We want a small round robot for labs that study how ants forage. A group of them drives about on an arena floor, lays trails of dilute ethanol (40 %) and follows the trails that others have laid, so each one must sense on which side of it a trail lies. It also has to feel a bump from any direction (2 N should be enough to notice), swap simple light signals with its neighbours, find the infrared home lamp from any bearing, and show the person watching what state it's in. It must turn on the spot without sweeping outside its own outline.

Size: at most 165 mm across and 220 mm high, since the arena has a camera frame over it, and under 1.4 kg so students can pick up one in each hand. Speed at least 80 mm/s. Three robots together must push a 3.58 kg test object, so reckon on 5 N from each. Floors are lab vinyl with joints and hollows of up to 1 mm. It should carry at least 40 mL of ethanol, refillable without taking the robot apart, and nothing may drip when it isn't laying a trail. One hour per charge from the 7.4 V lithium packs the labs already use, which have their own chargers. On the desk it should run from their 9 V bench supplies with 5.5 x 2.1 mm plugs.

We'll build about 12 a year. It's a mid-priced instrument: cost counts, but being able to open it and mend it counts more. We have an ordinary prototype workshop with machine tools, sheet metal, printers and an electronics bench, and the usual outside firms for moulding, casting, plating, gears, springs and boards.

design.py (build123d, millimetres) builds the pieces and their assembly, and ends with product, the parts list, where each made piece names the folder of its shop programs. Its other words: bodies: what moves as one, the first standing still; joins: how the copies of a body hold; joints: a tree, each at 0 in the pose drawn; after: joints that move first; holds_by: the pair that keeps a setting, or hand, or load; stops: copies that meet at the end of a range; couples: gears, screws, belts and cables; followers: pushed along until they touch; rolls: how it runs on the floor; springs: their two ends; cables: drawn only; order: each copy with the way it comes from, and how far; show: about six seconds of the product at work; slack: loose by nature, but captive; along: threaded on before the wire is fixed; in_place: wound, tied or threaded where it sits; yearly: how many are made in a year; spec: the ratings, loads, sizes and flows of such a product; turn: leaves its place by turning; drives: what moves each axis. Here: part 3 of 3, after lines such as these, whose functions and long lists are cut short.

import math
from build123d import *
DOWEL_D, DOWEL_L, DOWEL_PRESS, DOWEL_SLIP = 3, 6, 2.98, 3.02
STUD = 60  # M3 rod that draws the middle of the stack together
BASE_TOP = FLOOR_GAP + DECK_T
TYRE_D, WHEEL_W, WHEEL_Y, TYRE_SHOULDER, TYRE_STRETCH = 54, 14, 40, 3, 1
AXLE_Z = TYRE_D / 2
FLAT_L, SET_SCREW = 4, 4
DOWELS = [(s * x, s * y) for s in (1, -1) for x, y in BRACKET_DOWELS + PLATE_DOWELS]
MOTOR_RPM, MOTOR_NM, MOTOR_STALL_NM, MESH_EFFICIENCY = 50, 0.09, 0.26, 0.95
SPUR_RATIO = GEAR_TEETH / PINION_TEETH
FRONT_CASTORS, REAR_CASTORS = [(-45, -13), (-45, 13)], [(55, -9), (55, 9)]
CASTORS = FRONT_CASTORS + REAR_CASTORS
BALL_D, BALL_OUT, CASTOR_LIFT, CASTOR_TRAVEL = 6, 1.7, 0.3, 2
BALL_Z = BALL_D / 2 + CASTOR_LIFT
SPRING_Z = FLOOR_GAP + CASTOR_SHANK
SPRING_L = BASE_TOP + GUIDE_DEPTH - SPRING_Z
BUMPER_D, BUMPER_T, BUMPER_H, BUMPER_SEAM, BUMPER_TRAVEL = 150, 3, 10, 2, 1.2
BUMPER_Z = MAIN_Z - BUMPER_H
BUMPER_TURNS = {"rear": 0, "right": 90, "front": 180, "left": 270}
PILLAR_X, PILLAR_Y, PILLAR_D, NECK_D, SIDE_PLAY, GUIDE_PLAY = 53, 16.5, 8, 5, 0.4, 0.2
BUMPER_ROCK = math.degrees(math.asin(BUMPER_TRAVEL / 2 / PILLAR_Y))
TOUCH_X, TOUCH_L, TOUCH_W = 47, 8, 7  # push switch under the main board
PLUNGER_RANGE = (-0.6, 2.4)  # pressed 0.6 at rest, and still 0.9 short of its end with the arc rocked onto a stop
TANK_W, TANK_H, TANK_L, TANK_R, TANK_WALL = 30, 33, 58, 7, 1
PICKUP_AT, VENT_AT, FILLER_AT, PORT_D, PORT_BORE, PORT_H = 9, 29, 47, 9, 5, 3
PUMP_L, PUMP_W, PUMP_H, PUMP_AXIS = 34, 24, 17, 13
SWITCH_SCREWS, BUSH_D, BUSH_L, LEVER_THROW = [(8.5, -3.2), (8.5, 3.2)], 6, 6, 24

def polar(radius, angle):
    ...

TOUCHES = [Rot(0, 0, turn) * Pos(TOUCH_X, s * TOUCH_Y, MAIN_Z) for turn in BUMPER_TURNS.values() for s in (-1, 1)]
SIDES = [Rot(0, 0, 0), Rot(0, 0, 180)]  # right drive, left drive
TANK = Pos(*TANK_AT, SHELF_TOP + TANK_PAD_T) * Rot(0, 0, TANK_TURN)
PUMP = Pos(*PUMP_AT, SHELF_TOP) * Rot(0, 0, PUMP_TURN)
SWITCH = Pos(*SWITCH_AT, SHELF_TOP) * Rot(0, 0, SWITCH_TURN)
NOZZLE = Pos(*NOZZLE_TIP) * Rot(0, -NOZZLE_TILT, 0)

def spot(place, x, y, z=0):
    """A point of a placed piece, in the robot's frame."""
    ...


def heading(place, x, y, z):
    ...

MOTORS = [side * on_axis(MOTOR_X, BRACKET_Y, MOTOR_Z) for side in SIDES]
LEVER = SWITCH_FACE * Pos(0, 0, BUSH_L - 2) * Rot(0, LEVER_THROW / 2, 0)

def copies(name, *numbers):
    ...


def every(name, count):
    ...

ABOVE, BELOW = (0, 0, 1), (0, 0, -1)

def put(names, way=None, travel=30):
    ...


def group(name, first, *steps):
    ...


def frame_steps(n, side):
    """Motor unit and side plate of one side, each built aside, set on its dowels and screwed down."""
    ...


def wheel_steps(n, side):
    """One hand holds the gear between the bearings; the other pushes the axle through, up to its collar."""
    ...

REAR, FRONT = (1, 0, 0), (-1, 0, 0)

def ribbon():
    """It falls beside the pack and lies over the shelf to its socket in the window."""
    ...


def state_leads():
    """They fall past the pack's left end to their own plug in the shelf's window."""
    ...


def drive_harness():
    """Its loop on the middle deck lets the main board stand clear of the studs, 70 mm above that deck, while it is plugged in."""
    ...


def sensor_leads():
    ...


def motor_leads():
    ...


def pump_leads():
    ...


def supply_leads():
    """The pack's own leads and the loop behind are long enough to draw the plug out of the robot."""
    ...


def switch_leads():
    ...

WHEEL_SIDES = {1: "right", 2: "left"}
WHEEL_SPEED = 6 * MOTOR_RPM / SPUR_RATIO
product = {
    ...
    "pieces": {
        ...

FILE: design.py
        "Dowel": {"bought": f"ISO2338 {DOWEL_D}x{DOWEL_L}"},
        "Switch screw": {"bought": "ISO7045 M2x6"},
        **{name: {"bought": "ISO7045 M3x8"} for name in ("Driver screw", "Pillar screw", "Pump screw", "Crown screw")},
        **{name: {"bought": "ISO7380 M3x6"} for name in ("Guide screw", "Standoff screw")},
        "Motor screw": {"bought": "ISO7045 M2.5x5"},
        "Top screw": {"bought": "ISO7045 M3x10"},
        "Bracket screw": {"bought": "ISO7380 M3x8"},
        "Clinch nut": {"bought": "CLINCH M3"},
        "Post screw": {"bought": "ISO7380 M3x12"},
        "Front screw": {"bought": "ISO10642 M3x25"},
        "Set screw": {"bought": f"ISO4026 M3x{SET_SCREW}"},
        "Stud": {"bought": f"ROD M3x{STUD}"},
        "Washer": {"bought": "ISO7089 M3"},
        "Nut": {"bought": "ISO4032 M2"},
    },
    "bodies": {
        "frame": ["Base deck-1"],
        **{f"{side} wheel": [f"Wheel hub-{n}", f"Tyre-{n}", f"Axle-{n}", f"Wheel gear-{n}", *copies("Bearing inner", 2 * n - 1, 2 * n),
                             *copies("Set screw", 4 * n - 2, 4 * n - 1, 4 * n)] for n, side in WHEEL_SIDES.items()},
        **{f"{side} motor": [f"Motor shaft-{n}", f"Pinion-{n}", f"Set screw-{4 * n - 3}"] for n, side in WHEEL_SIDES.items()},
        **{f"slider {n}": [f"Castor slider-{n}", f"Castor housing-{n}"] for n in (1, 2)},
        **{f"castor {n}": [f"Castor ball-{n}"] for n in range(1, 5)},
        **{f"{side} bumper": [f"Bumper arc-{n}"] for n, side in enumerate(BUMPER_TURNS, 1)},
        **{f"touch {n}": [f"Touch plunger-{n}"] for n in range(1, 9)},
        "pump": ["Pump rotor-1"],
        "main switch": ["Switch lever-1"],
    },
    # Set screws, motor screws and guide screws go in with removable threadlocker
    "joins": [
        *([f"Bearing outer-{2 * n - 1}", f"Motor bracket-{n}", "press"] for n in WHEEL_SIDES),
        *([f"Bearing outer-{2 * n}", f"Side plate-{n}", "press"] for n in WHEEL_SIDES),
        *([f"Clinch nut-{n}", f"Motor bracket-{(n + 1) // 2}", "press"] for n in range(1, 5)),
        *([part, "Base deck-1", "press"] for part in (*every("Dowel", len(DOWELS)), *copies("Castor housing", 3, 4))),
        *([f"Castor housing-{n}", f"Castor slider-{n}", "press"] for n in (1, 2)),
        *([f"Tyre-{n}", f"Wheel hub-{n}", "press"] for n in WHEEL_SIDES),
        # Sensors and headers plug into sprung contacts, and pull out by hand
        *([f"Alcohol sensor-{n}", f"Sensor socket-{n}", "press"] for n in (1, 2)),
        *([f"{name} header-1", f"{name} socket-1", "press"] for name in ("Bus", "Pump", "Display")),
        # Of each plug only the header is soldered; its housing unplugs with the wires. Legs end at the boards' faces
        *([part, board, "solder"] for board, parts in {
            "Gas board-1": [*every("Sensor socket", 2), "Four-way plug-2"],
            "Driver board-1": ["Harness plug-2", "Four-way plug-1", *every("Side plug", 2)],
            "Main board-1": [*every("Touch switch", 8), *every("Photocell", 8), *every("Blue LED", 8), "Harness plug-1", "Bus socket-1", "Pump socket-1"],
            "Control board-1": ["Bus header-1", "Four-way plug-3", "Supply jack-1", *every("Green LED", 2), "Display socket-1", "Nine-way plug-2", "Power plug-1"],
            "Pump board-1": ["Pump header-1", "Side plug-3"],
            "Display board-1": ["Display body-1", "Display header-1"],
            "Crown board-1": [*every("Rim eye", 6), *every("State LED", 2), "Top eye-1", "Nine-way plug-1"]}.items() for part in parts),
        ["Nozzle tie-1", "Gearhead-1", "tie"], ["Nozzle tie-1", "Nozzle clip-1", "tie"], ["Nozzle-1", "Nozzle clip-1", "press"],
        *([grommet, "Shelf-1", "snap"] for grommet in every("Grommet", 2)),
        ["Pickup-1", "Tank-1", "snap"], ["Vent plug-1", "Tank-1", "snap"], ["Filler bung-1", "Tank-1", "press"], ["Dip tube-1", "Pickup-1", "press"],
        ["Suction tube-1", "Pickup-1", "press"], ["Suction tube-1", "Pump head-1", "press"],
        ["Delivery tube-1", "Pump head-1", "press"], ["Delivery tube-1", "Nozzle-1", "press"],
        ["Tank pad-1", "Shelf-1", "glue"], *(["Tank tie-1", held, "tie"] for held in ("Tank-1", "Shelf-1")),
        *(["Battery tie-1", held, "tie"] for held in ("Battery-1", "Shelf-1")), ["Pack plug-1", "Plug clip-1", "clamp"],
        ["Plug clip-1", "Battery-1", "glue"], ["Long label-1", "Top deck-1", "glue"], ["Short label-1", "Top deck-1", "glue"],
    ],
    "joints": [
        *({"name": f"{side} wheel", "type": "hinge", "on": "frame", "moves": f"{side} wheel",
           "at": spot(SIDES[n - 1], 0, WHEEL_Y + WHEEL_W / 2, AXLE_Z), "axis": (0, -1, 0)} for n, side in WHEEL_SIDES.items()),
        *({"name": f"{side} motor", "type": "hinge", "on": "frame", "moves": f"{side} motor",
           "at": spot(MOTORS[n - 1], 0, 0), "axis": (0, -1, 0)} for n, side in WHEEL_SIDES.items()),
        *({"name": f"slider {n}", "type": "slide", "on": "frame", "moves": f"slider {n}", "at": (*p, BASE_TOP), "axis": ABOVE,
           "range": (0, CASTOR_TRAVEL)} for n, p in enumerate(FRONT_CASTORS, 1)),
        *({"name": f"castor {n}", "type": "ball", "on": f"slider {n}" if p in FRONT_CASTORS else "frame", "moves": f"castor {n}",
           "at": (*p, BALL_Z), "axis": ABOVE, "slack": True} for n, p in enumerate(CASTORS, 1)),
        *({"name": f"{side} bumper", "type": "turn-slide", "on": "frame", "moves": f"{side} bumper", "at": (*polar(PILLAR_X, turn), BUMPER_Z),
           "axis": (*polar(-1, turn), 0), "about": ABOVE, "range": {"slide": (0, BUMPER_TRAVEL), "turn": (-BUMPER_ROCK, BUMPER_ROCK)},
           "after": {f"{side} bumper.slide": BUMPER_TRAVEL / 2}} for side, turn in BUMPER_TURNS.items()),
        *({"name": f"touch {n}", "type": "slide", "on": "frame", "moves": f"touch {n}", "at": spot(place, TOUCH_L, 0, -TOUCH_W / 2),
           "axis": heading(place, -1, 0, 0), "range": PLUNGER_RANGE} for n, place in enumerate(TOUCHES, 1)),
        {"name": "pump", "type": "hinge", "on": "frame", "moves": "pump", "at": spot(PUMP, 0, 0, PUMP_AXIS), "axis": heading(PUMP, 1, 0, 0)},
        {"name": "main switch", "type": "hinge", "on": "frame", "moves": "main switch", "at": spot(LEVER, 0, 0),
         "axis": heading(LEVER, 0, -1, 0), "range": (0, LEVER_THROW), "holds_by": ["Switch lever-1", "Main switch-1"]},
    ],
    "stops": [
        *({"joint": f"{side} bumper.slide", "at": at, "between": [f"Bumper arc-{n}", f"Guide pillar-{2 * n - 1}"]}
          for n, side in enumerate(BUMPER_TURNS, 1) for at in (0, BUMPER_TRAVEL)),
        *({"joint": f"slider {n}", "at": at, "between": [f"Castor slider-{n}", stop]}
          for n in (1, 2) for at, stop in ((0, "Base deck-1"), (CASTOR_TRAVEL, "Castor guide-1"))),
    ],
    "springs": [{"copy": f"Castor spring-{n}", "from": [f"slider {n}", (*p, SPRING_Z)], "to": ["frame", (*p, SPRING_Z + SPRING_L)]}
                for n, p in enumerate(FRONT_CASTORS, 1)],
    "couples": [{"follows": f"{side} motor", "drive": f"{side} wheel", "ratio": -SPUR_RATIO, "between": [f"Pinion-{n}", f"Wheel gear-{n}"]}
                for n, side in WHEEL_SIDES.items()],
    # The switches' springs keep the plungers on the arcs and push each arc out to its stops
    "followers": [{"joint": f"touch {n}", "between": [f"Touch plunger-{n}", f"Bumper arc-{(n + 1) // 2}"], "toward": -1} for n in range(1, 9)],
    "drives": [
        *({"joint": f"{side} wheel", "by": [f"Gearhead-{n}", f"Motor shaft-{n}"], "rated": round(MOTOR_NM * SPUR_RATIO * MESH_EFFICIENCY, 2),
           "peak": round(MOTOR_STALL_NM * SPUR_RATIO * MESH_EFFICIENCY, 2), "speed": round(WHEEL_SPEED)} for n, side in WHEEL_SIDES.items()),
        # The pump's figures are those of its motor, before the gearing inside the head
        {"joint": "pump", "by": ["Pump motor-1", "Pump rotor-1"], "rated": 0.002, "peak": 0.006, "speed": 18000},
    ],
    "rolls": {"along": FRONT, "wheels": [[f"{side} wheel", f"Tyre-{n}"] for n, side in WHEEL_SIDES.items()]},
    # Rails. Pack, 7.4 V, 8.4 V full: pack plug > power plug > 4 A fuse > P-channel MOSFET > main switch > VM (1.2 A running, 3.7 A with
    #   all three motors stalled). The bench jack, 7.5 to 9 V, joins before the switch through a 3 A fuse and a diode, and shuts the MOSFET,
    #   so no current goes into the pack; that is charged at its own plug. VM > LM1117 on the control board > 5 V logic (0.2 A);
    #   VM > AMS1117 on the driver board > 5 V for the bridge and the sensors' heaters (0.1 A).
    # Wheel motors (1.05 A each, stalled on a full pack): TB6612 on the driver board, a resettable fuse each, by the motor leads;
    #   VM and ground, on two wires each, and the commands come down the drive harness.
    # Pump (0.3 A, 1.3 A stalled): resettable fuse, MOSFET and flyback diode on the pump board, pulsed, by the pump leads.
    # Alcohol sensors (5 V, 42 mA each): sensor leads, driver board, drive harness, bus header, to the master controller.
    # Touch switches, blue LEDs: the main board's controller, on the I2C bus through the bus header.
    # State LEDs (one colour at a time, 20 mA for the two): the state leads, from the control board.
    # Nest eyes: the ribbon, to the nest controller on the control board. There are no brakes or encoders; the main switch stops all.
    "cables": [*ribbon(), *state_leads(), *drive_harness(), *sensor_leads(), *motor_leads(), *pump_leads(), *supply_leads(), *switch_leads()],
    # Sensor, motor and pump leads and the harness's lower end are plugged in with their boards. The harness comes up through the middle
    #   deck and is plugged into the main board before that goes on the studs. Power plug, ribbon and state leads go in last, in the shelf's window.
    "order": [
        put("Base deck-1"), put(every("Dowel", len(DOWELS)), BELOW, 10),
        *(put([f"Castor housing-{n}", f"Castor ball-{n}"], BELOW, 10) for n in (3, 4)),
        *(group(f"slider {n}", f"Castor slider-{n}", put([f"Castor housing-{n}", f"Castor ball-{n}"], BELOW, 10)) for n in (1, 2)),
        put("@slider 1", ABOVE), put("@slider 2", ABOVE), put(every("Castor spring", 2), ABOVE),
        put("Castor guide-1", ABOVE), put(every("Castor screw", 2), BELOW),
        *frame_steps(1, "right"), *frame_steps(2, "left"), *wheel_steps(1, "right"), *wheel_steps(2, "left"),
        put("Nozzle clip-1", REAR, 40), {"put": ["Nozzle tie-1"], "in_place": "tied"}, put("Nozzle-1", heading(NOZZLE, 0, 0, 1), 60),
        put(every("Front spacer", 3), ABOVE, 60),
        group("gas board", "Gas board-1", put(every("Sensor socket", 2), BELOW), put(every("Alcohol sensor", 2), BELOW), put("Four-way plug-2", ABOVE)),
        put("@gas board", ABOVE, 60), put(every("Front post", 3), ABOVE, 40), put(every("Front screw", 3), BELOW),
        group("driver board", "Driver board-1", put(["Harness plug-2", "Four-way plug-1", *every("Side plug", 2)], BELOW)),
        put("@driver board", ABOVE), put(every("Driver screw", 3), ABOVE), put(every("Stud", 4), ABOVE),
        group("bumper deck", "Middle deck-1", put(every("Guide pillar", 8), ABOVE), put(every("Pillar screw", 8), BELOW),
              put(every("Bumper arc", 4), ABOVE), put(every("Washer", 8), ABOVE), put(every("Guide screw", 8), ABOVE)),
        put("@bumper deck", ABOVE, 65), put(every("Deck spacer", 4), ABOVE, 60),
        group("main board", "Main board-1", put(["Bus socket-1", "Pump socket-1", *every("Standoff", 4)], ABOVE), put(every("Standoff screw", 4), BELOW),
              *(put([f"Touch switch-{n}", f"Touch plunger-{n}"], BELOW) for n in range(1, 9)),
              put([*every("Photocell", 8), *every("Blue LED", 8), "Harness plug-1"], BELOW)),
        put("@main board", ABOVE, 55), put([*every("Board spacer", 2), *every("Long spacer", 2)], ABOVE, 35),
        group("control board", "Control board-1", put("Bus header-1", BELOW),
              put(["Four-way plug-3", "Supply jack-1", *every("Green LED", 2), "Display socket-1", "Nine-way plug-2", "Power plug-1"], ABOVE)),
        put("@control board", ABOVE),
        group("pump board", "Pump board-1", put("Pump header-1", BELOW), put("Side plug-3", ABOVE)),
        put("@pump board", ABOVE), put(copies("Standoff screw", 5, 6, 7, 8), ABOVE), put(every("Shelf spacer", 2), ABOVE),
        group("pickup", "Pickup-1", put("Dip tube-1", BELOW)),
        group("tank", "Tank-1", put("@pickup", ABOVE, 45), put(["Vent plug-1", "Filler bung-1"], ABOVE), put("Tank cap-1", heading(TANK, 1, 0, 0))),
        group("shelf", "Shelf-1", put(["Pump head-1", "Pump motor-1", "Pump end cap-1", "Pump rotor-1"], ABOVE), put(every("Pump screw", 2), BELOW),
              put("Switch bracket-1", ABOVE), put(every("Switch screw", 2), ABOVE), put(every("Nut", 2), BELOW),
              {"put": ["Main switch-1", "Switch lever-1"], "path": [heading(SWITCH, -15, 0, 0), (0, 0, 30)]},
              put("Switch nut-1", heading(SWITCH, 1, 0, 0)),
              put(every("Grommet", 2), ABOVE, 10), put("Tank pad-1", ABOVE), put("@tank", ABOVE, 45),
              {"put": ["Tank tie-1"], "in_place": "tied"},
              put("Battery-1", ABOVE, 50), {"put": ["Battery tie-1"], "in_place": "tied"}, put("Plug clip-1", ABOVE)),
        put("@shelf", ABOVE), put(every("Upper post", 4), ABOVE, 60),
        group("display", "Display board-1", put(["Display body-1", "Display diffuser-1", "Display mask-1"], (0, -1, 0)), put("Display header-1", (0, 1, 0))),
        put("@display", ABOVE, 70),
        {"put": ["Suction tube-1", "Delivery tube-1"], "in_place": "threaded"},
        group("crown", "Crown board-1", put([*every("Rim eye", 6), *every("State LED", 2), "Eye sleeve-1"], ABOVE), put("Top eye-1", ABOVE), put("Nine-way plug-1", BELOW)),
        group("top deck", "Top deck-1", put(every("Crown post", 2), ABOVE), put(every("Crown screw", 2), BELOW), put("@crown", ABOVE),
              put(copies("Crown screw", 3, 4), ABOVE), put(["Long label-1", "Short label-1"], ABOVE)),
        put("@top deck", ABOVE), put(every("Top screw", 4), ABOVE), put("Pack plug-1", REAR, 80),
    ],
    "show": [
        {"move": {"roll": 160}, "seconds": 1.6, "steady": True},
        {"move": {"front bumper.slide": BUMPER_TRAVEL}, "seconds": 0.3},
        {"light": True, "seconds": 0.4},
        {"move": {"front bumper.slide": 0, "roll": 60}, "seconds": 1.2},
        {"move": {"roll": 310, "pump": 3600}, "seconds": 2.5, "steady": True},
    ],
    "spec": {"size": [BUMPER_D, BUMPER_D, 195], "grams": 1260, "volts": 7.4, "run_hours": 1,
             "loads": [{"on": "Bumper arc-3", "newtons": 5, "way": REAR}],  # one robot's share of pushing the 3.58 kg object
             "flows": [{"of": "ethanol", "bar": 0.3, "in": spot(TANK, PICKUP_AT, 0, TANK_WALL + 3), "out": spot(NOZZLE, 0, 0, 2), "bore": 1}]},
}
